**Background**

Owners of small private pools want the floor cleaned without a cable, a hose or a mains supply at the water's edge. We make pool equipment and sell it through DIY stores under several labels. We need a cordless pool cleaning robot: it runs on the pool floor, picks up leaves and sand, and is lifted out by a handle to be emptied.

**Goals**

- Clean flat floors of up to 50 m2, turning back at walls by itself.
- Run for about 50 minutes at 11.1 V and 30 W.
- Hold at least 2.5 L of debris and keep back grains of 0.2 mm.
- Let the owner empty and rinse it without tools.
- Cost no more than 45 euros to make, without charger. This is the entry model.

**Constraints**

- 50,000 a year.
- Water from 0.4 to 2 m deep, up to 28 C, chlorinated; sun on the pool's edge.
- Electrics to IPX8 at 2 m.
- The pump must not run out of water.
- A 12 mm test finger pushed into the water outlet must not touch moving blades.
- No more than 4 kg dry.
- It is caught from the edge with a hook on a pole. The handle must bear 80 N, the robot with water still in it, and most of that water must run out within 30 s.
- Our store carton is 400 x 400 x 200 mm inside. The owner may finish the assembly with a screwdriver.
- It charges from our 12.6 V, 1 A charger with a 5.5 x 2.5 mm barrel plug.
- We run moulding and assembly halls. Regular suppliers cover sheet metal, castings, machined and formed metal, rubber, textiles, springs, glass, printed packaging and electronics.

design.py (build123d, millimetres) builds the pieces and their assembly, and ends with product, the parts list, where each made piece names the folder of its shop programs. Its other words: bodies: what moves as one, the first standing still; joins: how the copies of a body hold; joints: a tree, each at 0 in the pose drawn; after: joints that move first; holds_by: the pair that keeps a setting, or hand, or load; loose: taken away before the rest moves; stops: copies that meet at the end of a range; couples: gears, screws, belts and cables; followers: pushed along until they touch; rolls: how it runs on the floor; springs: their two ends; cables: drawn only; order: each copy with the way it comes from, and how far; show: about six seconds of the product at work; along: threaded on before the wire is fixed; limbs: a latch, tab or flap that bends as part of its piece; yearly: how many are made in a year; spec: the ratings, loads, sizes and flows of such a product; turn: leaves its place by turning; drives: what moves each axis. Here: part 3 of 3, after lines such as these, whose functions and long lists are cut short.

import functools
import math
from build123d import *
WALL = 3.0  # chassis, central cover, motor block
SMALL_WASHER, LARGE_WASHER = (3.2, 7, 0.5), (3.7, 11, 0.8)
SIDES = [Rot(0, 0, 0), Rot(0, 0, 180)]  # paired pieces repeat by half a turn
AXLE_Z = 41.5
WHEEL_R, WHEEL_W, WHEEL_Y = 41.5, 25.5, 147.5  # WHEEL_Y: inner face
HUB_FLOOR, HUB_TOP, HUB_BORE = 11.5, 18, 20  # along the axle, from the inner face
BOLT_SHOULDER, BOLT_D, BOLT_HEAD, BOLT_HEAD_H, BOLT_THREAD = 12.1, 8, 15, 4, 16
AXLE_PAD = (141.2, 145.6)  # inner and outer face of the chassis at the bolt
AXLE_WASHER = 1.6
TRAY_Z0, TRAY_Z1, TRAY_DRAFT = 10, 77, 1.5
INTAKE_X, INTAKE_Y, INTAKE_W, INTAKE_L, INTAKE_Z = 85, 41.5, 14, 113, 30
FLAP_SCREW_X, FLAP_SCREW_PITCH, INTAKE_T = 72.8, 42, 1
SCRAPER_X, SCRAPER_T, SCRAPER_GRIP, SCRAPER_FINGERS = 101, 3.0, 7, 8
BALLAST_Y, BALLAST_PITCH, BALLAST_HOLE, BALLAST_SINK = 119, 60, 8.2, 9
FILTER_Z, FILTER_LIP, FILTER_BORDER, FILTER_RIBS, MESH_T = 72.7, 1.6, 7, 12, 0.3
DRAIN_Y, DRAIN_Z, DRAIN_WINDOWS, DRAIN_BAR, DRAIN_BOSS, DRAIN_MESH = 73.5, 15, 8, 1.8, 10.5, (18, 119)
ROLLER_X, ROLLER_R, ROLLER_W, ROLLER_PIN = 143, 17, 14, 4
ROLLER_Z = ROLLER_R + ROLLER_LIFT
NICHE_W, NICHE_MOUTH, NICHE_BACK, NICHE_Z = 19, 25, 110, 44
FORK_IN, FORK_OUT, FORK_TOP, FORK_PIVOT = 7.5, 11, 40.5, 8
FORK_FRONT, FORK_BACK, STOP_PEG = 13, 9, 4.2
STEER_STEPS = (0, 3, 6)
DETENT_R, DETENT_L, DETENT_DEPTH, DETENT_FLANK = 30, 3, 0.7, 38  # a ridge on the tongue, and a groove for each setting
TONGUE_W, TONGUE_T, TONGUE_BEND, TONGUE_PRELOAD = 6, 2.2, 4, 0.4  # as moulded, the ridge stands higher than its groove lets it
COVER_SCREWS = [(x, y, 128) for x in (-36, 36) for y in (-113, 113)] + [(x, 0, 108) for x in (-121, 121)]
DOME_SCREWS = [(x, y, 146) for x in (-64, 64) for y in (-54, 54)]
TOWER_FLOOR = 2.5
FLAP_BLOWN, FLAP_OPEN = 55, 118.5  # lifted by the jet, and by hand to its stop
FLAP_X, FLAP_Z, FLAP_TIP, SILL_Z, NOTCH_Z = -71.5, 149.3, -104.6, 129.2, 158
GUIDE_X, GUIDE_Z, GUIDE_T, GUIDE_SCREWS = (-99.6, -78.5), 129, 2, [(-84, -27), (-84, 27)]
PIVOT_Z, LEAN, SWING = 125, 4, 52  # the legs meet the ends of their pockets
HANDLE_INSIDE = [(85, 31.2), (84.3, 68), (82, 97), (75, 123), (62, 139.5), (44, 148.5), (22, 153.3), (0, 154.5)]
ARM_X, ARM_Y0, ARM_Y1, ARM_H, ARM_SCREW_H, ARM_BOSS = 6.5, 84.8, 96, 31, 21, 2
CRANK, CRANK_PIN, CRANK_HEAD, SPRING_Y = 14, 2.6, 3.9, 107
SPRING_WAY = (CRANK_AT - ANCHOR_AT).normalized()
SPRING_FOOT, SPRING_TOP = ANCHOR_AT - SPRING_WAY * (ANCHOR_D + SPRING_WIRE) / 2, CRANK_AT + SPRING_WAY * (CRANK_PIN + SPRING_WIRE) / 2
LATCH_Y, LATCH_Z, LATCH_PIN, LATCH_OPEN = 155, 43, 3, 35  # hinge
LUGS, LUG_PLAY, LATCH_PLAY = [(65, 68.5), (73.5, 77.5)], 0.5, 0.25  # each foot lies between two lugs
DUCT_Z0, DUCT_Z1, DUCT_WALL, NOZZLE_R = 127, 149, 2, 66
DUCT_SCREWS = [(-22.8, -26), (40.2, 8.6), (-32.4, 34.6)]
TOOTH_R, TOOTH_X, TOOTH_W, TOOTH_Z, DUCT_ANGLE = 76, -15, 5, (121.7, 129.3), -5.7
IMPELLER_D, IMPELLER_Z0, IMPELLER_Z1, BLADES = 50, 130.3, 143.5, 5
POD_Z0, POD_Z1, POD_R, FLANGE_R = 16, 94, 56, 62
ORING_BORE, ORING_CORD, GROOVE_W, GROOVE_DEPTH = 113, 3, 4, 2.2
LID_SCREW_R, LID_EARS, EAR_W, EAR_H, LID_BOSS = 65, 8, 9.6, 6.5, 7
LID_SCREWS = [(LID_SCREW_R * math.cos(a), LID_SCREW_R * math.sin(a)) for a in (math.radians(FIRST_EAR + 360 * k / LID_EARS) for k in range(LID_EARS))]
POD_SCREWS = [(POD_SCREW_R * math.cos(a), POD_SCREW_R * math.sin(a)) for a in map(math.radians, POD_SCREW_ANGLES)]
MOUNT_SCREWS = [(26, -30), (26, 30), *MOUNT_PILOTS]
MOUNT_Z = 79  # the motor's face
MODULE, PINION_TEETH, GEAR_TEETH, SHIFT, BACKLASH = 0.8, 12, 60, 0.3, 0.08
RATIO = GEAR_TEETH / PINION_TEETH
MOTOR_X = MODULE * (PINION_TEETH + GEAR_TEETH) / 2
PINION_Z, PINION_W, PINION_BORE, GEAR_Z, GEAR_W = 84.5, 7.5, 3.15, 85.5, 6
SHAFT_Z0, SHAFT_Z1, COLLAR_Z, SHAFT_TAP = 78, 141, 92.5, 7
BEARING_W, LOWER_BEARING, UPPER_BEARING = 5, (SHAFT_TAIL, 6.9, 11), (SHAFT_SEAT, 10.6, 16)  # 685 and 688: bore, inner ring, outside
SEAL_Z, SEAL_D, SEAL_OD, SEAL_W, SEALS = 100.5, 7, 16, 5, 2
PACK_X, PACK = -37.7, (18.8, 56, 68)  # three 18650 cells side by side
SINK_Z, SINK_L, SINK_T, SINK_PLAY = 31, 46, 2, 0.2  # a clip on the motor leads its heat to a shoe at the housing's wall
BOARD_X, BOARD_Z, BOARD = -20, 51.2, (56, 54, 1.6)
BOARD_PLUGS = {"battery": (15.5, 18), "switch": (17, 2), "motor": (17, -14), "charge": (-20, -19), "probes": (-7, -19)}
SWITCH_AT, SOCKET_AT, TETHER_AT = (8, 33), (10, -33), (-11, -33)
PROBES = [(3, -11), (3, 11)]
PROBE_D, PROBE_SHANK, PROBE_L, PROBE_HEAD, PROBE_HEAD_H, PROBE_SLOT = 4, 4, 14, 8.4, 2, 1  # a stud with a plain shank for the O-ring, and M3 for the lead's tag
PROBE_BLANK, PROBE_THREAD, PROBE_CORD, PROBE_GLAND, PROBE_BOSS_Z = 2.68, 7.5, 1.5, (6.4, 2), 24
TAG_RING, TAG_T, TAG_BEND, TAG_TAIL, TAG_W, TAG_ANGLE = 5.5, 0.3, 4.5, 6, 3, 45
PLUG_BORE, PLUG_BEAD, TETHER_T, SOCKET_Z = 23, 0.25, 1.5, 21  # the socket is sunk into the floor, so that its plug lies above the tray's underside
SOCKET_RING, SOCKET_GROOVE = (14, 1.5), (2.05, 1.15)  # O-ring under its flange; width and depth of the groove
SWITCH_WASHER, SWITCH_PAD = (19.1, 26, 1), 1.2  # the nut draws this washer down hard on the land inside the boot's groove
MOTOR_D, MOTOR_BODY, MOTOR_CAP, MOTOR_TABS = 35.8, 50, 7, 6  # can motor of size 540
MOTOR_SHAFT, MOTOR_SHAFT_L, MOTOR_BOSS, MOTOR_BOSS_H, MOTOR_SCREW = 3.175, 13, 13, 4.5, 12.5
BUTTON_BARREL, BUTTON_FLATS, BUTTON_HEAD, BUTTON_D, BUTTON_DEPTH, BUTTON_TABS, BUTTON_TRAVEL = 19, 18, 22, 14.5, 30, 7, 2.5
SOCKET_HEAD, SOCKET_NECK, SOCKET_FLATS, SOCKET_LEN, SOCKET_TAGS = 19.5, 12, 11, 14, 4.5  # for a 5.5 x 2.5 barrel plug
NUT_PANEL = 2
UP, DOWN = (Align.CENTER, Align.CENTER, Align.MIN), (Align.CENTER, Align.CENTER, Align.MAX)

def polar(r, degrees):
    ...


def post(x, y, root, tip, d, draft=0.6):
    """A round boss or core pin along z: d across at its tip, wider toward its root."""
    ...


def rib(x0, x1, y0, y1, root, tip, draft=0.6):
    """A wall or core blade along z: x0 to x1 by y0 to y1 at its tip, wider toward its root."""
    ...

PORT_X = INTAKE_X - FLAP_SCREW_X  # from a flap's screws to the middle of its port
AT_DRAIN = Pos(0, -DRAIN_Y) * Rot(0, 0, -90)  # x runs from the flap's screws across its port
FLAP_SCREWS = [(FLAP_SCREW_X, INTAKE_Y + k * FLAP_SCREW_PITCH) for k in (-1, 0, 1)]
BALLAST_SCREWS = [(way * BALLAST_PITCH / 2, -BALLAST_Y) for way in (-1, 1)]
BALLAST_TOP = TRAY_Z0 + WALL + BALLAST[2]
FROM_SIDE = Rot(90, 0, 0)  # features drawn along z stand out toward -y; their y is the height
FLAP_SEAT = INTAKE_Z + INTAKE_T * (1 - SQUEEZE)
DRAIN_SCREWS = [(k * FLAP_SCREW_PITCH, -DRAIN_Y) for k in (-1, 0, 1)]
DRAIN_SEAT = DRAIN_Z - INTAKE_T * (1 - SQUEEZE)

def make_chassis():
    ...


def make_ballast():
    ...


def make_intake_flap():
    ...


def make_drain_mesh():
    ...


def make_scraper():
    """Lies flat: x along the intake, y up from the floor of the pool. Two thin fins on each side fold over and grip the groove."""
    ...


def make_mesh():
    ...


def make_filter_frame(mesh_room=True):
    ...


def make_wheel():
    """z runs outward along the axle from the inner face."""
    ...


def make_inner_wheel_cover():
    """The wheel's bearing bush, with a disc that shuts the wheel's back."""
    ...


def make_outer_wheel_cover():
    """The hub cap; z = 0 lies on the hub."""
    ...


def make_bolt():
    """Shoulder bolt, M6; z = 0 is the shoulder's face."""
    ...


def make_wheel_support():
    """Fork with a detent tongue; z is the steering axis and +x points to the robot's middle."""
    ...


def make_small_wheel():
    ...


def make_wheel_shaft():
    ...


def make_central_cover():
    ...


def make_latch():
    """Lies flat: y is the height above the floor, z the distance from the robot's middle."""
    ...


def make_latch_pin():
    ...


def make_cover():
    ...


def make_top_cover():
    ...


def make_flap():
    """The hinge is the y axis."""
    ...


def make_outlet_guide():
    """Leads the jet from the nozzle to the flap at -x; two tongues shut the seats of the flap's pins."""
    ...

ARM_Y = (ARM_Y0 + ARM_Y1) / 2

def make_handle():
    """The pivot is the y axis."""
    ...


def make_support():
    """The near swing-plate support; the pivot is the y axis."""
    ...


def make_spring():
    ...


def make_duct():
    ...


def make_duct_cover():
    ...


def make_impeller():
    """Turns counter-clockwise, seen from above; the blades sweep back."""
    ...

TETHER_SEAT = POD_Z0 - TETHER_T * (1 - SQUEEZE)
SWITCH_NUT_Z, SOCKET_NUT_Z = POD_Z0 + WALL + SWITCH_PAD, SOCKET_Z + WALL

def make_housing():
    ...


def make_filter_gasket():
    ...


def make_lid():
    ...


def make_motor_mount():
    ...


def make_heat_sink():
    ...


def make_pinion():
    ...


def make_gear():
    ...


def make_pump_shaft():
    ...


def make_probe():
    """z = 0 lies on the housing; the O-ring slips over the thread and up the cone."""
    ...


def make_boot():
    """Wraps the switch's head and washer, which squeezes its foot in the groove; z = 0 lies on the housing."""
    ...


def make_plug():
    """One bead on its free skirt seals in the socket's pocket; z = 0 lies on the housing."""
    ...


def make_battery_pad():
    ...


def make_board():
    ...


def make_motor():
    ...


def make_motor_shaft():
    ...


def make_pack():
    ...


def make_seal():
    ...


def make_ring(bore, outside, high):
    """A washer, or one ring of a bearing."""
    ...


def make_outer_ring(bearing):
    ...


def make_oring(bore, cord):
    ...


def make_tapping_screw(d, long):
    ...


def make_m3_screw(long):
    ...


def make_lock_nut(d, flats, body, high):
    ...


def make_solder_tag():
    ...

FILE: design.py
def make_switch():
    with BuildPart() as body:
        Cylinder(BUTTON_HEAD / 2, 2, align=UP)
        chamfer(body.edges().sort_by(Axis.Z)[-1], 0.8)
        add(post(0, 0, 0, -16, BUTTON_BARREL, 0) & rib(-BUTTON_BARREL, BUTTON_BARREL, -BUTTON_FLATS / 2, BUTTON_FLATS / 2, 0, -16, 0))
        Cylinder(BUTTON_BARREL / 2 - 1, BUTTON_DEPTH, align=DOWN)
        with Locations((0, 0, -BUTTON_DEPTH)), GridLocations(4.75, 0, 3, 1):
            Box(0.5, 2.8, BUTTON_TABS, align=DOWN)
        with Locations((0, 0, -0.6 - BUTTON_TRAVEL)):
            Cylinder(BUTTON_D / 2 + 0.1, 9, align=UP, mode=Mode.SUBTRACT)
    return body.part


def make_button():
    with BuildPart() as button:
        with Locations((0, 0, -0.5)):
            Cylinder(BUTTON_D / 2, 2.8, align=UP)
        fillet(button.edges().sort_by(Axis.Z)[-1], 0.25)
    return button.part


def make_socket():
    with BuildPart() as body:
        Cylinder(SOCKET_NECK / 2, SOCKET_LEN, align=DOWN)
        Box(SOCKET_NECK, SOCKET_FLATS, 2 * SOCKET_LEN, mode=Mode.INTERSECT)
        Cylinder(SOCKET_HEAD / 2, 2, align=UP)
        chamfer(body.edges().group_by(Axis.Z)[-1], 0.5)
        with Locations((0, 0, 2)):
            Cylinder(3.15, 10, align=DOWN, mode=Mode.SUBTRACT)
    return body.part


def make_socket_contacts():
    with BuildPart() as metal:
        with Locations((0, 0, -8)):
            Cylinder(1.225, 9, align=UP)
        fillet(metal.edges().group_by(Axis.Z)[-1], 0.735)
        with Locations((0, 0, -SOCKET_LEN)), GridLocations(0, 4, 1, 3):
            Box(2.2, 0.4, SOCKET_TAGS, align=DOWN)
        with Locations((0, 0, -SOCKET_LEN - 0.65 * SOCKET_TAGS)):
            Cylinder(0.616, 10, rotation=(90, 0, 0), mode=Mode.SUBTRACT)
    return metal.part


def make_panel_nut(bore, flats, high, turn):
    """As sold, behind a panel of NUT_PANEL."""
    with BuildPart() as nut:
        with BuildSketch(Plane.XY.offset(-NUT_PANEL)):
            RegularPolygon(flats / 2, 6, major_radius=False, rotation=turn)
            Circle(bore / 2, mode=Mode.SUBTRACT)
        extrude(amount=-high)
    return nut.part


# ================================================================ places
HEAD_DOWN = Rot(180, 0, 0)
AT_HANDLE = Pos(0, 0, PIVOT_Z) * Rot(0, -LEAN, 0)
AT_DUCT = Rot(0, 0, DUCT_ANGLE)
AT_MOTOR = Pos(MOTOR_X, 0, MOUNT_Z) * Rot(0, 0, 90)
AT_SWITCH = Pos(*SWITCH_AT, POD_Z0 - SWITCH_WASHER[2]) * HEAD_DOWN
AT_SOCKET = Pos(*SOCKET_AT, SOCKET_Z) * HEAD_DOWN
AT_BOARD = Plane((BOARD_X, 0, BOARD_Z), x_dir=(0, 1, 0), z_dir=(1, 0, 0)).location
AT_SPRINGS = [Pos(0, way * SPRING_Y, 0) * Plane(SPRING_FOOT, x_dir=Vector(0, 1, 0).cross(SPRING_WAY), z_dir=SPRING_WAY).location for way in (-1, 1)]


def on_axles(y):
    return [side * Pos(0, -y, AXLE_Z) * FROM_SIDE for side in SIDES]


def paired(*places):
    return [side * place for side in SIDES for place in places]


if __name__ == "__main__":
    screw_29x9, screw_29x13, screw_35x9, screw_35x13 = (make_tapping_screw(d, long) for d in (2.9, 3.5) for long in (9.5, 13))
    small_washer, large_washer, axle_washer = make_ring(*SMALL_WASHER), make_ring(*LARGE_WASHER), make_ring(6.4, 12, AXLE_WASHER)
    assembly = Compound(children=[
        Location() * make_chassis(),  # Chassis-1
        *[place * make_ballast() for place in paired(Pos(0, -BALLAST_Y, TRAY_Z0 + WALL))],  # Ballast block
        *[place * large_washer for place in paired(*[Pos(x, y, BALLAST_TOP) for x, y in BALLAST_SCREWS])],  # Ballast washer
        *[place * screw_35x13 for place in paired(*[Pos(x, y, BALLAST_TOP + LARGE_WASHER[2]) for x, y in BALLAST_SCREWS])],  # Ballast screw
        *[place * make_intake_flap() for place in paired(Pos(FLAP_SCREW_X, INTAKE_Y, INTAKE_Z))],  # Intake flap
        *[place * small_washer for place in paired(*[Pos(x, y, FLAP_SEAT) for x, y in FLAP_SCREWS])],  # Flap washer
        *[place * screw_29x9 for place in paired(*[Pos(x, y, FLAP_SEAT + SMALL_WASHER[2]) for x, y in FLAP_SCREWS])],  # Flap screw
        *[place * make_drain_mesh() for place in paired(AT_DRAIN * Pos(PORT_X, 0, DRAIN_Z + WALL))],  # Drain mesh
        *[place * make_intake_flap() for place in paired(AT_DRAIN * Pos(0, 0, DRAIN_Z - INTAKE_T))],  # Drain flap
        *[place * HEAD_DOWN * small_washer for place in paired(*[Pos(x, y, DRAIN_SEAT) for x, y in DRAIN_SCREWS])],  # Drain washer
        *[place * HEAD_DOWN * screw_29x9 for place in paired(*[Pos(x, y, DRAIN_SEAT - SMALL_WASHER[2]) for x, y in DRAIN_SCREWS])],  # Drain screw

        *[place * make_scraper() for place in paired(Plane((SCRAPER_X, INTAKE_Y, 0), x_dir=(0, 1, 0), z_dir=(1, 0, 0)).location)],  # Scraper
        *[place * make_wheel() for place in on_axles(WHEEL_Y)],  # Large wheel
        *[place * make_inner_wheel_cover() for place in on_axles(WHEEL_Y)],  # Inner wheel cover
        *[place * make_outer_wheel_cover() for place in on_axles(WHEEL_Y + HUB_TOP)],  # Outer wheel cover
        *[place * make_bolt() for place in on_axles(AXLE_PAD[1] + AXLE_WASHER)],  # Wheel bolt
        *[place * axle_washer for place in on_axles(AXLE_PAD[1]) + on_axles(AXLE_PAD[0] - AXLE_WASHER)],  # Axle washer
        *[place * HEAD_DOWN * make_lock_nut(6, 10, 5.2, 7) for place in on_axles(AXLE_PAD[0] - AXLE_WASHER)],  # Axle nut
        *[place * make_wheel_support() for place in paired(Pos(-ROLLER_X, 0, 0))],  # Wheel support
        *[place * large_washer for place in paired(Pos(-ROLLER_X, 0, NICHE_Z + WALL))],  # Pivot washer
        *[place * screw_35x9 for place in paired(Pos(-ROLLER_X, 0, NICHE_Z + WALL + LARGE_WASHER[2]))],  # Pivot screw
        *[place * make_small_wheel() for place in paired(Pos(-ROLLER_X, 0, ROLLER_Z) * FROM_SIDE)],  # Small wheel
        *[place * make_wheel_shaft() for place in paired(Pos(-ROLLER_X, -FORK_OUT, ROLLER_Z) * FROM_SIDE)],  # Wheel shaft
        *[place * make_latch() for place in paired(FROM_SIDE)],  # Latch
        *[place * make_latch_pin() for place in paired(*[Pos(way * (LUGS[1][1] + 0.07), -LATCH_Y, LATCH_Z) * Rot(0, way * 90, 0) for way in (-1, 1)])],  # Latch pin
        Pos(0, 0, FILTER_Z) * make_filter_frame(),  # Filter frame-1
        Pos(0, 0, FILTER_Z) * make_mesh(),  # Filter mesh-1
        Location() * make_central_cover(),  # Central cover-1
        Location() * make_cover(),  # Cover-1
        *[Pos(x, y, z - TOWER_FLOOR) * HEAD_DOWN * screw_35x13 for x, y, z in COVER_SCREWS],  # Cover screw
        Location() * make_top_cover(),  # Top cover-1
        *[Pos(x, y, z - TOWER_FLOOR) * HEAD_DOWN * screw_35x13 for x, y, z in DOME_SCREWS],  # Top screw
        *[place * make_flap() for place in paired(Pos(FLAP_X, 0, FLAP_Z))],  # Outlet flap
        *[side * make_outlet_guide() for side in SIDES],  # Outlet guide
        *[place * HEAD_DOWN * screw_29x9 for place in paired(*[Pos(x, y, GUIDE_Z - GUIDE_T) for x, y in GUIDE_SCREWS])],  # Guide screw
        AT_HANDLE * make_handle(),  # Handle-1
        *[AT_HANDLE * side * make_support() for side in SIDES],  # Swing plate support
        *[AT_HANDLE * place * screw_29x13 for place in paired(Pos(0.4 - ARM_X, -ARM_Y, ARM_SCREW_H) * Rot(0, -90, 0))],  # Handle screw
        *[place * make_spring() for place in AT_SPRINGS],  # Spring
        AT_DUCT * make_duct(),  # Water duct-1
        AT_DUCT * make_duct_cover(),  # Duct cover-1
        *[AT_DUCT * Pos(x, y, DUCT_Z1 + DUCT_WALL) * screw_29x9 for x, y in DUCT_SCREWS],  # Duct screw
        Location() * make_impeller(),  # Impeller-1
        Pos(0, 0, IMPELLER_Z1) * make_m3_screw(8),  # Impeller screw-1
        Location() * make_pump_shaft(),  # Pump shaft-1
        Pos(0, 0, GEAR_Z) * make_gear(),  # Gear-1
        Pos(MOTOR_X, 0, PINION_Z) * Rot(0, 0, 180 / PINION_TEETH) * make_pinion(),  # Pinion-1
        AT_MOTOR * make_motor(),  # Motor-1
        AT_MOTOR * make_motor_shaft(),  # Motor shaft-1
        *[Pos(MOTOR_X, way * MOTOR_SCREW, MOUNT_Z + WALL) * small_washer for way in (-1, 1)],  # Motor washer
        *[Pos(MOTOR_X, way * MOTOR_SCREW, MOUNT_Z + WALL + SMALL_WASHER[2]) * make_m3_screw(6) for way in (-1, 1)],  # Motor screw
        Pos(0, 0, SINK_Z) * make_heat_sink(),  # Heat sink-1
        Location() * make_motor_mount(),  # Motor mount-1
        *[Pos(x, y, MOUNT_Z) * HEAD_DOWN * screw_29x13 for x, y in MOUNT_SCREWS],  # Mount screw
        Pos(0, 0, SHAFT_Z0) * make_ring(*LOWER_BEARING[:2], BEARING_W),  # Lower bearing inner ring-1
        Pos(0, 0, SHAFT_Z0) * make_outer_ring(LOWER_BEARING),  # Lower bearing outer ring-1
        Pos(0, 0, POD_Z1) * make_ring(*UPPER_BEARING[:2], BEARING_W),  # Upper bearing inner ring-1
        Pos(0, 0, POD_Z1) * make_outer_ring(UPPER_BEARING),  # Upper bearing outer ring-1
        *[Pos(0, 0, SEAL_Z + k * SEAL_W) * make_seal() for k in range(SEALS)],  # Shaft seal
        Location() * make_lid(),  # Motor lid-1
        Pos(0, 0, POD_Z1 - GROOVE_DEPTH / 2) * make_oring(ORING_BORE, ORING_CORD),  # Lid O-ring-1
        *[Pos(x, y, POD_Z1 - EAR_H) * HEAD_DOWN * screw_29x13 for x, y in LID_SCREWS],  # Lid screw
        *[Pos(x, y, POD_Z1) * HEAD_DOWN * screw_35x13 for x, y in POD_SCREWS],  # Block screw
        Location() * make_housing(),  # Motor housing-1
        Pos(0, 0, TRAY_Z1) * make_filter_gasket(),  # Filter gasket-1
        Pos(PACK_X, 0, POD_Z0 + WALL) * make_pack(),  # Battery pack-1
        Pos(PACK_X, 0, POD_Z0 + WALL + PACK[2]) * make_battery_pad(),  # Battery pad-1
        AT_BOARD * make_board(),  # Control board-1
        AT_SWITCH * make_switch(),  # Switch-1
        AT_SWITCH * make_button(),  # Switch button-1
        Pos(*SWITCH_AT, POD_Z0) * HEAD_DOWN * make_ring(*SWITCH_WASHER),  # Switch washer-1
        Pos(*SWITCH_AT, SWITCH_NUT_Z - NUT_PANEL) * HEAD_DOWN * make_panel_nut(BUTTON_BARREL + 0.08, 22, 3, 0),  # Switch nut-1
        Pos(*SWITCH_AT, POD_Z0) * HEAD_DOWN * make_boot(),  # Switch boot-1
        AT_SOCKET * make_socket(),  # Charging socket-1
        AT_SOCKET * make_socket_contacts(),  # Socket contacts-1
        Pos(*SOCKET_AT, SOCKET_Z + SOCKET_GROOVE[1] / 2) * make_oring(*SOCKET_RING),  # Socket O-ring-1
        Pos(*SOCKET_AT, SOCKET_NUT_Z - NUT_PANEL) * HEAD_DOWN * make_panel_nut(SOCKET_NECK + 0.04, 14, 4.3, 30),  # Socket nut-1
        Pos(*SOCKET_AT, POD_Z0) * make_plug(),  # Socket plug-1
        Pos(*TETHER_AT, TETHER_SEAT) * HEAD_DOWN * small_washer,  # Tether washer-1
        Pos(*TETHER_AT, TETHER_SEAT - SMALL_WASHER[2]) * HEAD_DOWN * screw_29x9,  # Tether screw-1
        *[Pos(x, y, POD_Z0) * HEAD_DOWN * make_probe() for x, y in PROBES],  # Water probe
        *[Pos(x, y, POD_Z0 + PROBE_GLAND[1] / 2) * make_oring(PROBE_D, PROBE_CORD) for x, y in PROBES],  # Probe O-ring
        *[Pos(x, y, PROBE_BOSS_Z) * Rot(0, 0, 180) * make_solder_tag() for x, y in PROBES],  # Probe tag
        *[Pos(x, y, PROBE_BOSS_Z + TAG_T) * make_lock_nut(3, 5.5, 2.9, 3.9) for x, y in PROBES],  # Probe nut
    ])


# ================================================================ product
def copies(name, count):
    return [f"{name}-{k + 1}" for k in range(count)]


def made(name, material, finish, **more):
    return {name: {"folder": name.lower().replace(" ", "_"), "material": material, "finish": finish, **more}}


def stainless(size, *names):
    return {name: {"bought": size, "material": "stainless steel 316", "finish": "stainless steel"} for name in names}


def thread(male, d, pitch, start, end):
    return {"male": male, "d": d, "pitch": pitch, "from": start, "to": end}


def put(names, way, travel, **more):
    return {"put": [names] if isinstance(names, str) else names, "from": list(way), "travel": travel, **more}


def plug(name, pole, pitch):
    """A pad of one of the board's keyed plugs."""
    u, v = BOARD_PLUGS[name]
    return BOARD_X + BOARD[2], u + pole * pitch, BOARD_Z + v


def lead(d, colour, *points):
    """A wire inside the motor block, through (place, heading) pairs."""
    return {"d": d, "finish": colour + " plastic", "through": [["upper", list(at), list(way)] for at, way in points]}


GREY, DARK, WHITE, BLUE, BLACK = "#5a5c64 plastic", "#3d4047 plastic", "#e9e6ec plastic", "#0a9fe6 plastic", "#1c1c1e plastic"
ABOVE, BELOW = (0, 0, 1), (0, 0, -1)
ENDS = [(1, -1), (2, 1)]  # copy number, and the sign of its side (y) or end (x)
MOTOR = "small brushed DC motor 540, 12 V, 15000 rpm"
SWITCH = "panel push button 19 mm with two flats, latching, flush, 5 A"
SOCKET = "waterproof DC barrel socket, potted, IP68 unmated, panel 5.5 x 2.5, M12, flange 19.5, 24 V 5 A"
MOTOR_TAB_Z, SWITCH_TAB_Z = MOUNT_Z - MOTOR_BODY - MOTOR_TABS / 2, POD_Z0 - SWITCH_WASHER[2] + BUTTON_DEPTH + BUTTON_TABS
SOCKET_TAB_Z = SOCKET_Z + SOCKET_LEN + SOCKET_TAGS
TAG_EYE = polar(TAG_TAIL, TAG_ANGLE)
LEANING = list((Rot(0, -LEAN, 0) * Pos(0, 0, 1)).position)

product = {
    "name": "Cordless pool cleaning robot",
    "yearly": 50000,
    "pieces": {
        **made("Chassis", "ASA", GREY), **made("Central cover", "ASA", GREY), **made("Cover", "ASA", WHITE), **made("Top cover", "ASA", DARK),
        **made("Outlet flap", "ASA", BLUE), **made("Outlet guide", "ABS", GREY), **made("Latch", "PC-ABS", GREY), **made("Latch pin", "stainless steel 316", "stainless steel"),
        **made("Handle", "PC", "#3f5058 plastic"),  # smoked and half transparent
        **made("Swing plate support", "acetal (POM)", GREY),
        **made("Spring", "stainless steel 316", "stainless steel"),
        **made("Water duct", "ABS", GREY), **made("Duct cover", "ABS", GREY), **made("Impeller", "PP-GF30", BLACK),
        **made("Large wheel", "PP", BLACK), **made("Inner wheel cover", "acetal (POM)", BLACK), **made("Outer wheel cover", "PP", BLUE),
        **made("Wheel bolt", "stainless steel 316", "stainless steel", threads=[thread(True, 6, 1, [0, 0, -BOLT_THREAD], [0, 0, -1.5])]),
        **made("Wheel support", "acetal (POM)", DARK), **made("Small wheel", "PP", DARK), **made("Wheel shaft", "stainless steel 316", "stainless steel"),
        **made("Ballast block", "mild steel S235", "black paint"), **made("Intake flap", "rubber EPDM", "black rubber"), **made("Scraper", "TPE", "black rubber"),
        **made("Filter frame", "PP", WHITE),
        **made("Filter mesh", "fabric", "white fabric"),
        "Drain flap": {"folder": "intake_flap", "material": "rubber EPDM", "finish": "black rubber"}, **made("Drain mesh", "fabric", "white fabric"),
        **made("Filter gasket", "foam", "black foam"), **made("Heat sink", "aluminium 6063-T6", "aluminium"),
        **made("Motor housing", "ABS", DARK), **made("Motor lid", "ABS", DARK), **made("Motor mount", "PA6-GF30", BLACK),
        **made("Pinion", "brass C360", "brass"), **made("Gear", "acetal (POM)", WHITE),
        **made("Pump shaft", "stainless steel 316", "stainless steel", threads=[thread(False, 3, 0.5, [0, 0, SHAFT_Z1], [0, 0, SHAFT_Z1 - SHAFT_TAP])]),
        **made("Water probe", "stainless steel 316", "stainless steel", threads=[thread(True, 3, 0.5, [0, 0, -PROBE_L], [0, 0, -PROBE_THREAD])]),
        **made("Switch boot", "silicone", "grey rubber"),
        **made("Socket plug", "silicone", "grey rubber"), **made("Battery pad", "foam", "black foam"), **made("Control board", "FR4", "green plastic"),
        "Motor": {"bought": MOTOR, "material": "steel", "finish": "zinc steel", "grams": 158.4,
                  "threads": [thread(False, 3, 0.5, [way * MOTOR_SCREW, 0, 0], [way * MOTOR_SCREW, 0, -3]) for way in (-1, 1)]},
        "Motor shaft": {"bought": MOTOR, "material": "steel", "finish": "steel", "grams": 1},
        "Battery pack": {"bought": "lithium-ion battery pack 3S 18650, 11.1 V 2600 mAh, with thermistor lead and protection board that stops a charge above 12.75 V or 45 C",
                         "finish": "blue plastic", "grams": 150},
        "Switch": {"bought": SWITCH, "material": "stainless steel 304", "finish": "stainless steel", "grams": 21.6,
                   "threads": [thread(True, BUTTON_BARREL, 1, [0, 0, 0], [0, 0, -16])]},
        "Switch button": {"bought": SWITCH, "material": "stainless steel 304", "finish": "stainless steel", "grams": 3.6},
        "Switch nut": {"bought": SWITCH, "material": "nickel brass", "finish": "nickel", "grams": 4.2, "threads": [thread(False, BUTTON_BARREL, 1, [0, 0, -2], [0, 0, -5])]},
        "Charging socket": {"bought": SOCKET, "material": "pa6, glass-filled", "finish": "black plastic", "grams": 2,
                            "threads": [thread(True, SOCKET_NECK, 1, [0, 0, -SOCKET_LEN], [0, 0, 0])]},
        "Socket contacts": {"bought": SOCKET, "material": "brass, nickel-plated", "finish": "nickel", "grams": 0.55},
        "Socket nut": {"bought": SOCKET, "material": "brass, nickel-plated", "finish": "nickel", "grams": 2.1, "threads": [thread(False, SOCKET_NECK, 1, [0, 0, -6.3], [0, 0, -2])]},
        "Shaft seal": {"bought": "rotary shaft seal 7 x 16 x 5, type A, nbr, stainless 316 spring", "material": "rubber", "finish": "black rubber", "grams": 1.8},
        "Lid O-ring": {"bought": f"ORING {ORING_BORE}x{ORING_CORD}", "material": "rubber EPDM"},
        "Probe O-ring": {"bought": f"ORING {PROBE_D}x{PROBE_CORD}", "material": "rubber EPDM"},
        "Socket O-ring": {"bought": f"ORING {SOCKET_RING[0]}x{SOCKET_RING[1]}", "material": "rubber EPDM"},
        "Probe tag": {"bought": "solder tag M3, tail bent up 45 deg", "material": "brass, tinned", "finish": "tinned", "grams": 0.1},
        "Ballast washer": {"bought": "plastic washer M3.5, 3.7 x 11 x 0.8, nylon", "material": "PA6", "finish": "white plastic"},  # keeps the stainless screw off the coated steel
        "Lower bearing inner ring": {"bought": "BEARING 685"}, "Lower bearing outer ring": {"bought": "BEARING 685"},
        "Upper bearing inner ring": {"bought": "BEARING 688"}, "Upper bearing outer ring": {"bought": "BEARING 688"},
        **stainless("TAPPING 2.9x9.5", "Flap screw", "Drain screw", "Guide screw", "Duct screw", "Tether screw"),
        **stainless("TAPPING 2.9x13", "Mount screw", "Lid screw", "Handle screw"),
        **stainless("TAPPING 3.5x9.5", "Pivot screw"), **stainless("TAPPING 3.5x13", "Ballast screw", "Cover screw", "Top screw", "Block screw"),
        **stainless("ISO7045 M3x8", "Impeller screw"), **stainless("ISO7045 M3x6", "Motor screw"),  # both are bought with a nylon locking patch
        **stainless("ISO7089 M3", "Motor washer", "Flap washer", "Drain washer", "Tether washer"), **stainless("ISO7089 M6", "Axle washer"), **stainless("ISO7040 M6", "Axle nut"),
        **stainless("large washer ISO7093 M3.5, 11 x 0.8, stainless steel", "Pivot washer"), **stainless("ISO10511 M3", "Probe nut"),
        **stainless("shim ring 19 x 26 x 1, stainless steel, DIN 988", "Switch washer"),
    },
    "bodies": {
        "chassis": ["Chassis-1"],
        "upper": ["Central cover-1", "Cover-1", "Top cover-1", *copies("Cover screw", 6), *copies("Top screw", 4), *copies("Outlet guide", 2), *copies("Guide screw", 4),
                  *copies("Spring", 2), "Motor-1", "Heat sink-1", *copies("Shaft seal", SEALS), "Filter gasket-1", "Switch washer-1", "Socket O-ring-1",
                  *copies("Motor washer", 2), *copies("Motor screw", 2), "Motor mount-1", *copies("Mount screw", 4), "Lower bearing outer ring-1", "Upper bearing outer ring-1",
                  "Motor lid-1", "Lid O-ring-1", *copies("Lid screw", LID_EARS), *copies("Block screw", 4), "Motor housing-1", "Battery pack-1", "Battery pad-1", "Control board-1",
                  "Switch-1", "Switch nut-1", "Switch boot-1", "Charging socket-1", "Socket contacts-1", "Socket nut-1", "Socket plug-1", "Tether washer-1", "Tether screw-1",
                  *copies("Water probe", 2), *copies("Probe O-ring", 2), *copies("Probe tag", 2), *copies("Probe nut", 2)],
        "filter": ["Filter frame-1", "Filter mesh-1"],
        "impeller": ["Impeller-1", "Impeller screw-1", "Pump shaft-1", "Gear-1", "Lower bearing inner ring-1", "Upper bearing inner ring-1"],
        "rotor": ["Motor shaft-1", "Pinion-1"],
        "duct": ["Water duct-1", "Duct cover-1", *copies("Duct screw", 3)],
        "handle": ["Handle-1", *copies("Swing plate support", 2), *copies("Handle screw", 2)],
        "button": ["Switch button-1"],
        **{f"flap {k}": [f"Outlet flap-{k}"] for k, _ in ENDS},
        **{f"latch {k}": [f"Latch-{k}"] for k, _ in ENDS},
        **{f"wheel {k}": [f"Large wheel-{k}", f"Inner wheel cover-{k}", f"Outer wheel cover-{k}"] for k, _ in ENDS},
        **{f"fork {k}": [f"Wheel support-{k}", f"Wheel shaft-{k}", f"Pivot washer-{k}", f"Pivot screw-{k}"] for k, _ in ENDS},
        **{f"small wheel {k}": [f"Small wheel-{k}"] for k, _ in ENDS},
    },
    "joins": [
        ["Filter frame-1", "Filter mesh-1", "overmould"], ["Pinion-1", "Motor shaft-1", "press"], ["Gear-1", "Pump shaft-1", "press"],
        *[[seal, "Motor lid-1", "press"] for seal in copies("Shaft seal", SEALS)], ["Heat sink-1", "Motor-1", "glue"], ["Motor mount-1", "Motor lid-1", "press"],
        ["Upper bearing outer ring-1", "Motor lid-1", "press"],
        ["Upper bearing inner ring-1", "Pump shaft-1", "press"], ["Lower bearing inner ring-1", "Pump shaft-1", "press"],
        ["Socket plug-1", "Motor housing-1", "press"], ["Battery pad-1", "Battery pack-1", "glue"], ["Filter gasket-1", "Motor housing-1", "glue"],
        ["Switch boot-1", "Switch washer-1", "snap"],  # stretched over the washer, and then squeezed by the switch's nut
        *[[pin, "Chassis-1", "press"] for pin in copies("Latch pin", 4)],
        *[join for k, _ in ENDS for join in (
            [f"Drain mesh-{k}", "Chassis-1", "weld"], [f"Scraper-{k}", "Chassis-1", "press"], [f"Wheel shaft-{k}", f"Wheel support-{k}", "press"],
            [f"Inner wheel cover-{k}", f"Large wheel-{k}", "press"], [f"Outer wheel cover-{k}", f"Large wheel-{k}", "snap"])],
    ],
    "joints": [
        *[{"name": f"latch {k}", "type": "hinge", "on": "chassis", "moves": f"latch {k}", "at": [0, s * LATCH_Y, LATCH_Z], "axis": [-s, 0, 0], "range": [0, LATCH_OPEN],
           "holds_by": [f"Latch-{k}", "Central cover-1"]} for k, s in ENDS],
        {"name": "open", "type": "slide", "on": "chassis", "moves": "upper", "at": [0, 0, TRAY_Z1], "axis": [0, 0, 1], "range": [0, 90], "loose": True,
         "after": {"latch 1": LATCH_OPEN, "latch 2": LATCH_OPEN}},
        {"name": "filter", "type": "slide", "on": "chassis", "moves": "filter", "at": [0, 0, FILTER_Z], "axis": [0, 0, 1], "range": [0, 20], "loose": True,
         "after": {"latch 1": LATCH_OPEN, "latch 2": LATCH_OPEN, "open": 90}},
        {"name": "impeller", "type": "hinge", "on": "upper", "moves": "impeller", "at": [0, 0, POD_Z1], "axis": [0, 0, 1]},
        {"name": "rotor", "type": "hinge", "on": "upper", "moves": "rotor", "at": [MOTOR_X, 0, MOUNT_Z], "axis": [0, 0, 1]},
        {"name": "handle", "type": "hinge", "on": "upper", "moves": "handle", "at": [0, 0, PIVOT_Z], "axis": [0, -1, 0], "range": [-SWING - LEAN, SWING - LEAN]},
        {"name": "duct", "type": "hinge", "on": "upper", "moves": "duct", "at": [0, 0, DUCT_Z0], "axis": [0, 0, 1]},
        {"name": "switch", "type": "slide", "on": "upper", "moves": "button", "at": [*SWITCH_AT, POD_Z0], "axis": [0, 0, 1], "range": [0, BUTTON_TRAVEL]},
        *[joint for k, s in ENDS for joint in (
            {"name": f"flap {k}", "type": "hinge", "on": "upper", "moves": f"flap {k}", "at": [-s * FLAP_X, 0, FLAP_Z], "axis": [0, -s, 0], "range": [0, FLAP_OPEN], "holds_by": "load"},
            {"name": f"wheel {k}", "type": "hinge", "on": "chassis", "moves": f"wheel {k}", "at": [0, s * (WHEEL_Y + HUB_FLOOR / 2), AXLE_Z], "axis": [0, 1, 0]},
            {"name": f"steering {k}", "type": "hinge", "on": "chassis", "moves": f"fork {k}", "at": [s * ROLLER_X, 0, NICHE_Z], "axis": [0, 0, 1],
             "range": [STEER_STEPS[0], STEER_STEPS[-1]], "after": {f"detent {k}": TONGUE_BEND}, "holds_by": [f"Wheel support-{k}", "Chassis-1"]},
            {"name": f"small wheel {k}", "type": "hinge", "on": f"fork {k}", "moves": f"small wheel {k}", "at": [s * ROLLER_X, 0, ROLLER_Z], "axis": [0, 1, 0]})],
    ],
    "limbs": [limb for k, s in ENDS for limb in (
        {"name": f"detent {k}", "of": f"Wheel support-{k}", "box": [[FORK_BACK + 0.5, -TONGUE_W, FORK_TOP - 1], [DETENT_R + 4, TONGUE_W, NICHE_Z + 2]],
         "at": [s * (ROLLER_X - FORK_BACK - 0.5), 0, FORK_TOP + TONGUE_T / 2], "axis": [0, -s, 0], "range": [0, TONGUE_BEND]},
        {"name": f"intake {k}", "of": f"Intake flap-{k}", "box": [[4.5, -INTAKE_L, -1], [30, INTAKE_L, INTAKE_T + 1]],
         "at": [-s * (FLAP_SCREW_X + 4.5), -s * INTAKE_Y, INTAKE_Z + INTAKE_T / 2], "axis": [0, s, 0], "range": [0, 50]},
        {"name": f"drain {k}", "of": f"Drain flap-{k}", "box": [[4.5, -INTAKE_L, -1], [30, INTAKE_L, INTAKE_T + 1]],
         "at": [0, s * (DRAIN_Y + 4.5), DRAIN_Z - INTAKE_T / 2], "axis": [-s, 0, 0], "range": [0, 40]})],
    "stops": [{"joint": "handle", "at": end - LEAN, "between": ["Handle-1", "Cover-1"]} for end in (-SWING, SWING)]
    + [{"joint": f"latch {k}", "at": LATCH_OPEN, "between": [f"Latch-{k}", "Chassis-1"]} for k, _ in ENDS]
    + [{"joint": f"flap {k}", "at": end, "between": [f"Outlet flap-{k}", "Top cover-1"]} for k, _ in ENDS for end in (0, FLAP_OPEN)]
    + [{"joint": f"steering {k}", "at": end, "between": [f"Wheel support-{k}", "Chassis-1"]} for k, _ in ENDS for end in STEER_STEPS[::2]],
    "couples": [{"follows": "rotor", "drive": "impeller", "ratio": -RATIO, "between": ["Pinion-1", "Gear-1"]}],
    # The pump's swirl always urges the duct on; the supports let its tooth pass once for each lean and return of the handle
    "followers": [{"joint": "duct", "between": ["Water duct-1", "Swing plate support-1", "Swing plate support-2"], "toward": 1, "runs_on": 180}],
    "springs": [{"copy": f"Spring-{k}", "from": ["upper", [SPRING_FOOT.X, s * SPRING_Y, SPRING_FOOT.Z]], "to": ["handle", [SPRING_TOP.X, s * SPRING_Y, SPRING_TOP.Z]]} for k, s in ENDS],
    # At 11.1 V and 2.7 A the motor gives 0.014 N m at 12,800 rpm; the board's limit of 5 A gives 0.031 N m.
    "drives": [{"joint": "impeller", "by": ["Motor-1", "Motor shaft-1"], "rated": 0.065, "peak": 0.147, "speed": 15300}],
    "rolls": {"along": [1, 0, 0], "wheels": [[f"wheel {k}", f"Large wheel-{k}"] for k, _ in ENDS] + [[f"small wheel {k}", f"Small wheel-{k}"] for k, _ in ENDS]},
    # Rails: 11.1 V, 2.7 A (5 A peak) from the pack through fuse F1 and the switch; 5 V, 40 mA from U1 for the controller and buzzer;
    # 12.6 V, 1 A from the regulated charger through the socket, the resetting fuse F2 and D2 to the pack.
    # Motor: low-side MOSFET Q1 with shunt R1 and its amplifier U3, plug J3. Switch (the only stop; it cuts the motor's rail): J2. Pack and its thermistor: J1. Socket: J4. Water probes: J5.
    # Thermistor and probes go to analogue inputs. The buzzer sounds through the sealed wall.
    # The controller's program (start delay of 20 s, current limit, stop when the current drops, at low voltage or at 55 C, a pause each minute that reverses a circling robot) is left out
    "cables": [
        *[lead(1.9, colour, ((PACK_X + 3 - 3 * pole, PACK[1] / 2 - 0.5, 74 - 3 * pole), (0.3, 1, 0)), ((-20, 35 + 3 * pole, 73 - 3 * pole), (1, 0, 0)),
               ((-2 + 2 * pole, 26, 72 - 3 * pole), (0, -1, 0)), (plug("battery", pole, 3.96), (-1, 0, 0))) for pole, colour in enumerate(("red", "black"))],
        lead(1.2, "white", ((PACK_X - 3, PACK[1] / 2 - 0.5, 66), (0.3, 1, 0)), ((-20, 35, 66), (1, 0, 0)), ((-6, 29, 67), (0, -1, 0)), (plug("battery", 2, 3.96), (-1, 0, 0))),
        *[lead(1.9, "red", ((SWITCH_AT[0] - 4.75 * (1 - pole), SWITCH_AT[1], SWITCH_TAB_Z), ABOVE), ((2 + 3 * pole, 24 - 3 * pole, 61 + 2 * pole), (-0.3, -1, 0)),
               (plug("switch", 1 - pole, 3.96), (-1, 0, 0))) for pole in (0, 1)],
        # The motor's leads lie in a loop, long enough to lower the housing and unplug them.
        *[lead(1.9, colour, ((MOTOR_X, way * MOTOR_D * 0.33, MOTOR_TAB_Z), (-1, -0.5 * way, 0)), ((x + 1, 2 * way - 3, 36), (0, -0.5, 1)), ((x, -14, 56), ABOVE), ((x, -3, 68), (0, 1, 0)),
               ((x, 8, 56), BELOW), (plug("motor", pole, 3.96), (-1, 0, 0))) for pole, (colour, way, x) in enumerate((("red", 1, 3), ("black", -1, 5.5)))],
        *[lead(1.4, colour, ((SOCKET_AT[0], SOCKET_AT[1] + 4 * pole, SOCKET_TAB_Z), ABOVE), ((0, -26 + 4 * pole, 45), (-1, 0.5, -0.4)), (plug("charge", pole, 2.5), (-1, 0, 0)))
          for pole, colour in enumerate(("red", "black"))],
        *[lead(1.2, "white", ((x - TAG_BEND - TAG_EYE[0], y, PROBE_BOSS_Z + TAG_EYE[1]), (-1, -0.06 * y, 1)), (plug("probes", pole, 2.5), (-1, 0, 0)))
          for pole, (x, y) in enumerate(PROBES)],
    ],
    "order": [
        # Gear and bearings are pressed on the bare shaft, over an anvil. A punch through the gear presses the upper outer ring into the lid, and the mount slides over the lower one.
        {"group": "pump shaft", "steps": [{"put": ["Pump shaft-1"]}, put("Gear-1", BELOW, 20), put(["Lower bearing inner ring-1", "Lower bearing outer ring-1"], BELOW, 10),
                                          put(["Upper bearing inner ring-1", "Upper bearing outer ring-1"], ABOVE, 50)]},
        {"group": "motor", "steps": [{"put": ["Motor-1", "Motor shaft-1"]}, put("Pinion-1", ABOVE, 12)]},
        {"group": "mount", "steps": [{"put": ["Motor mount-1"]}, put("@motor", BELOW, 20),
                                     put(copies("Motor washer", 2), ABOVE, 10), put(copies("Motor screw", 2), ABOVE, 10), put("Heat sink-1", BELOW, 60)]},
        {"group": "lid", "steps": [{"put": ["Motor lid-1"]}, put("@pump shaft", BELOW, 65),
                                   *[put(seal, ABOVE, 45) for seal in copies("Shaft seal", SEALS)], put("@mount", BELOW, 20), put(copies("Mount screw", 4), BELOW, 16)]},
        {"group": "switch", "steps": [{"put": ["Switch-1", "Switch button-1"]}, put("Switch washer-1", ABOVE, 40), put("Switch boot-1", BELOW, 8)]},
        *[{"group": f"probe {k}", "steps": [{"put": [f"Water probe-{k}"]}, put(f"Probe O-ring-{k}", ABOVE, 16)]} for k, _ in ENDS],

        {"group": "motor block", "steps": [
            {"put": ["Motor housing-1"]}, *[put(f"@probe {k}", BELOW, 20) for k, _ in ENDS], put(copies("Probe tag", 2), ABOVE, 75), put(copies("Probe nut", 2), ABOVE, 75),
            put("@switch", BELOW, 45), put("Switch nut-1", ABOVE, 80), put("Socket O-ring-1", BELOW, 10),
            put(["Charging socket-1", "Socket contacts-1"], BELOW, 30), put("Socket nut-1", ABOVE, 80), put("Control board-1", ABOVE, 75), put("Battery pack-1", ABOVE, 80),
            put("Battery pad-1", ABOVE, 10), put("Lid O-ring-1", ABOVE, 6), put("@lid", ABOVE, 80), put(copies("Lid screw", LID_EARS), BELOW, 30), put("Filter gasket-1", BELOW, 70),
            put("Socket plug-1", BELOW, 8), put("Tether washer-1", BELOW, 5), put("Tether screw-1", BELOW, 12)]},
        {"group": "top cover", "steps": [{"put": ["Top cover-1"]}, *[
            {"put": [f"Outlet flap-{k}"], "turn": {"at": [-s * FLAP_X, 0, FLAP_Z], "axis": [0, -s, 0], "angle": 30}, "path": [[0, 0, -7], [-s * 45, 0, 0], [0, 0, -40]]} for k, s in ENDS],
            put(copies("Outlet guide", 2), BELOW, 25), put(copies("Guide screw", 4), BELOW, 12)]},
        {"group": "upper half", "steps": [
            {"put": ["Central cover-1"]}, put("@motor block", BELOW, 110), put(copies("Block screw", 4), BELOW, 16), put(copies("Swing plate support", 2), ABOVE, 20),
            *[put(f"Spring-{k}", (0, s, 0), 12) for k, s in ENDS], put("Water duct-1", ABOVE, 40), put("Impeller-1", ABOVE, 25), put("Impeller screw-1", ABOVE, 12),
            put("Duct cover-1", ABOVE, 10), put(copies("Duct screw", 3), ABOVE, 12), put("Cover-1", ABOVE, 90), put(copies("Cover screw", 6), BELOW, 90),
            put("@top cover", ABOVE, 50), put(copies("Top screw", 4), BELOW, 110)]},
        *[group for k, s in ENDS for group in (
            {"group": f"wheel {k}", "steps": [{"put": [f"Large wheel-{k}"]}, put(f"Inner wheel cover-{k}", (0, -s, 0), 15)]},
            {"group": f"fork {k}", "steps": [{"put": [f"Wheel support-{k}"]}, put(f"Small wheel-{k}", BELOW, 35), put(f"Wheel shaft-{k}", (0, s, 0), 25)]})],
        {"group": "filter", "steps": [{"put": ["Filter mesh-1"]}, put("Filter frame-1", ABOVE, 10)]},  # the frame is moulded onto the mesh
        {"put": ["Chassis-1"]}, put(copies("Ballast block", 2), ABOVE, 70), put(copies("Ballast washer", 4), ABOVE, 55), put(copies("Ballast screw", 4), ABOVE, 65),
        *[step for k, s in ENDS for step in (
            put(f"Axle washer-{k}", (0, s, 0), 10), put(f"@wheel {k}", (0, s, 0), 30), put(f"Wheel bolt-{k}", (0, s, 0), 45), put(f"Axle washer-{k + 2}", (0, -s, 0), 15),
            put(f"Axle nut-{k}", (0, -s, 0), 15), put(f"Outer wheel cover-{k}", (0, s, 0), 15),
            put(f"@fork {k}", BELOW, 45), put(f"Pivot washer-{k}", ABOVE, 35), put(f"Pivot screw-{k}", ABOVE, 40))],
        put(copies("Intake flap", 2), ABOVE, 50), put(copies("Flap washer", 6), ABOVE, 50), put(copies("Flap screw", 6), ABOVE, 55),
        put(copies("Drain mesh", 2), ABOVE, 65), put(copies("Drain flap", 2), BELOW, 10), put(copies("Drain washer", 6), BELOW, 10), put(copies("Drain screw", 6), BELOW, 16),
        put("@filter", ABOVE, 15), put("@upper half", ABOVE, 90), *[put(f"Latch-{k}", (0, s, 0), 30) for k, s in ENDS],
        put(["Latch pin-1", "Latch pin-4"], (-1, 0, 0), 16), put(["Latch pin-2", "Latch pin-3"], (1, 0, 0), 16),
        # The owner tilts the handle until each screw looks out of its pocket, and drives it straight
        put("Handle-1", LEANING, 25),
        *[{"put": [f"Handle screw-{k}"], "path": [[20 * s * LEANING[2], 0, -20 * s * LEANING[0]], [0, 0, 25], [s * 160, 0, 0]]} for k, s in ENDS], put(copies("Scraper", 2), BELOW, 12),
    ],
    "show": [
        {"move": {"impeller": 360, "flap 1": FLAP_BLOWN, "intake 1": 40, "intake 2": 40}, "seconds": 0.6},
        {"move": {"impeller": 720, "handle": 28, "roll": 60}, "seconds": 0.7},
        {"move": {"impeller": 1440, "roll": 320}, "seconds": 1.3, "steady": True},
        {"move": {"impeller": 1800, "handle": -LEAN, "flap 1": 0}, "seconds": 0.7},
        {"move": {"impeller": 2160, "flap 2": FLAP_BLOWN}, "seconds": 0.5},
        {"move": {"impeller": 2520, "handle": -36, "roll": 260}, "seconds": 0.7},
        {"move": {"impeller": 3240, "roll": 0}, "seconds": 1.3, "steady": True},
        {"move": {"impeller": 3600, "handle": 0, "flap 2": 0, "intake 1": 0, "intake 2": 0}, "seconds": 0.7},
    ],
    # The rating is IPX8, to 2 m, and holds for the motor block alone: all else floods
    "spec": {"size": [340, 350, None], "grams": 3600, "volts": 11.1, "watts": 30, "ip": 68, "run_hours": 0.83,
             "flows": [{"of": "water", "bar": 0.1, "in": [INTAKE_X, INTAKE_Y, TRAY_Z0 + 3], "out": [-90, 0, 138], "open": {"intake 1": 50, "flap 1": FLAP_BLOWN}, "bore": 8}],
             # lifted out of the pool by its handle, with the water that has not yet drained
             "loads": [{"on": "Handle-1", "newtons": 80, "way": LEANING, "at": list((AT_HANDLE * Pos(0, 0, HANDLE_INSIDE[-1][1])).position)}]},
}
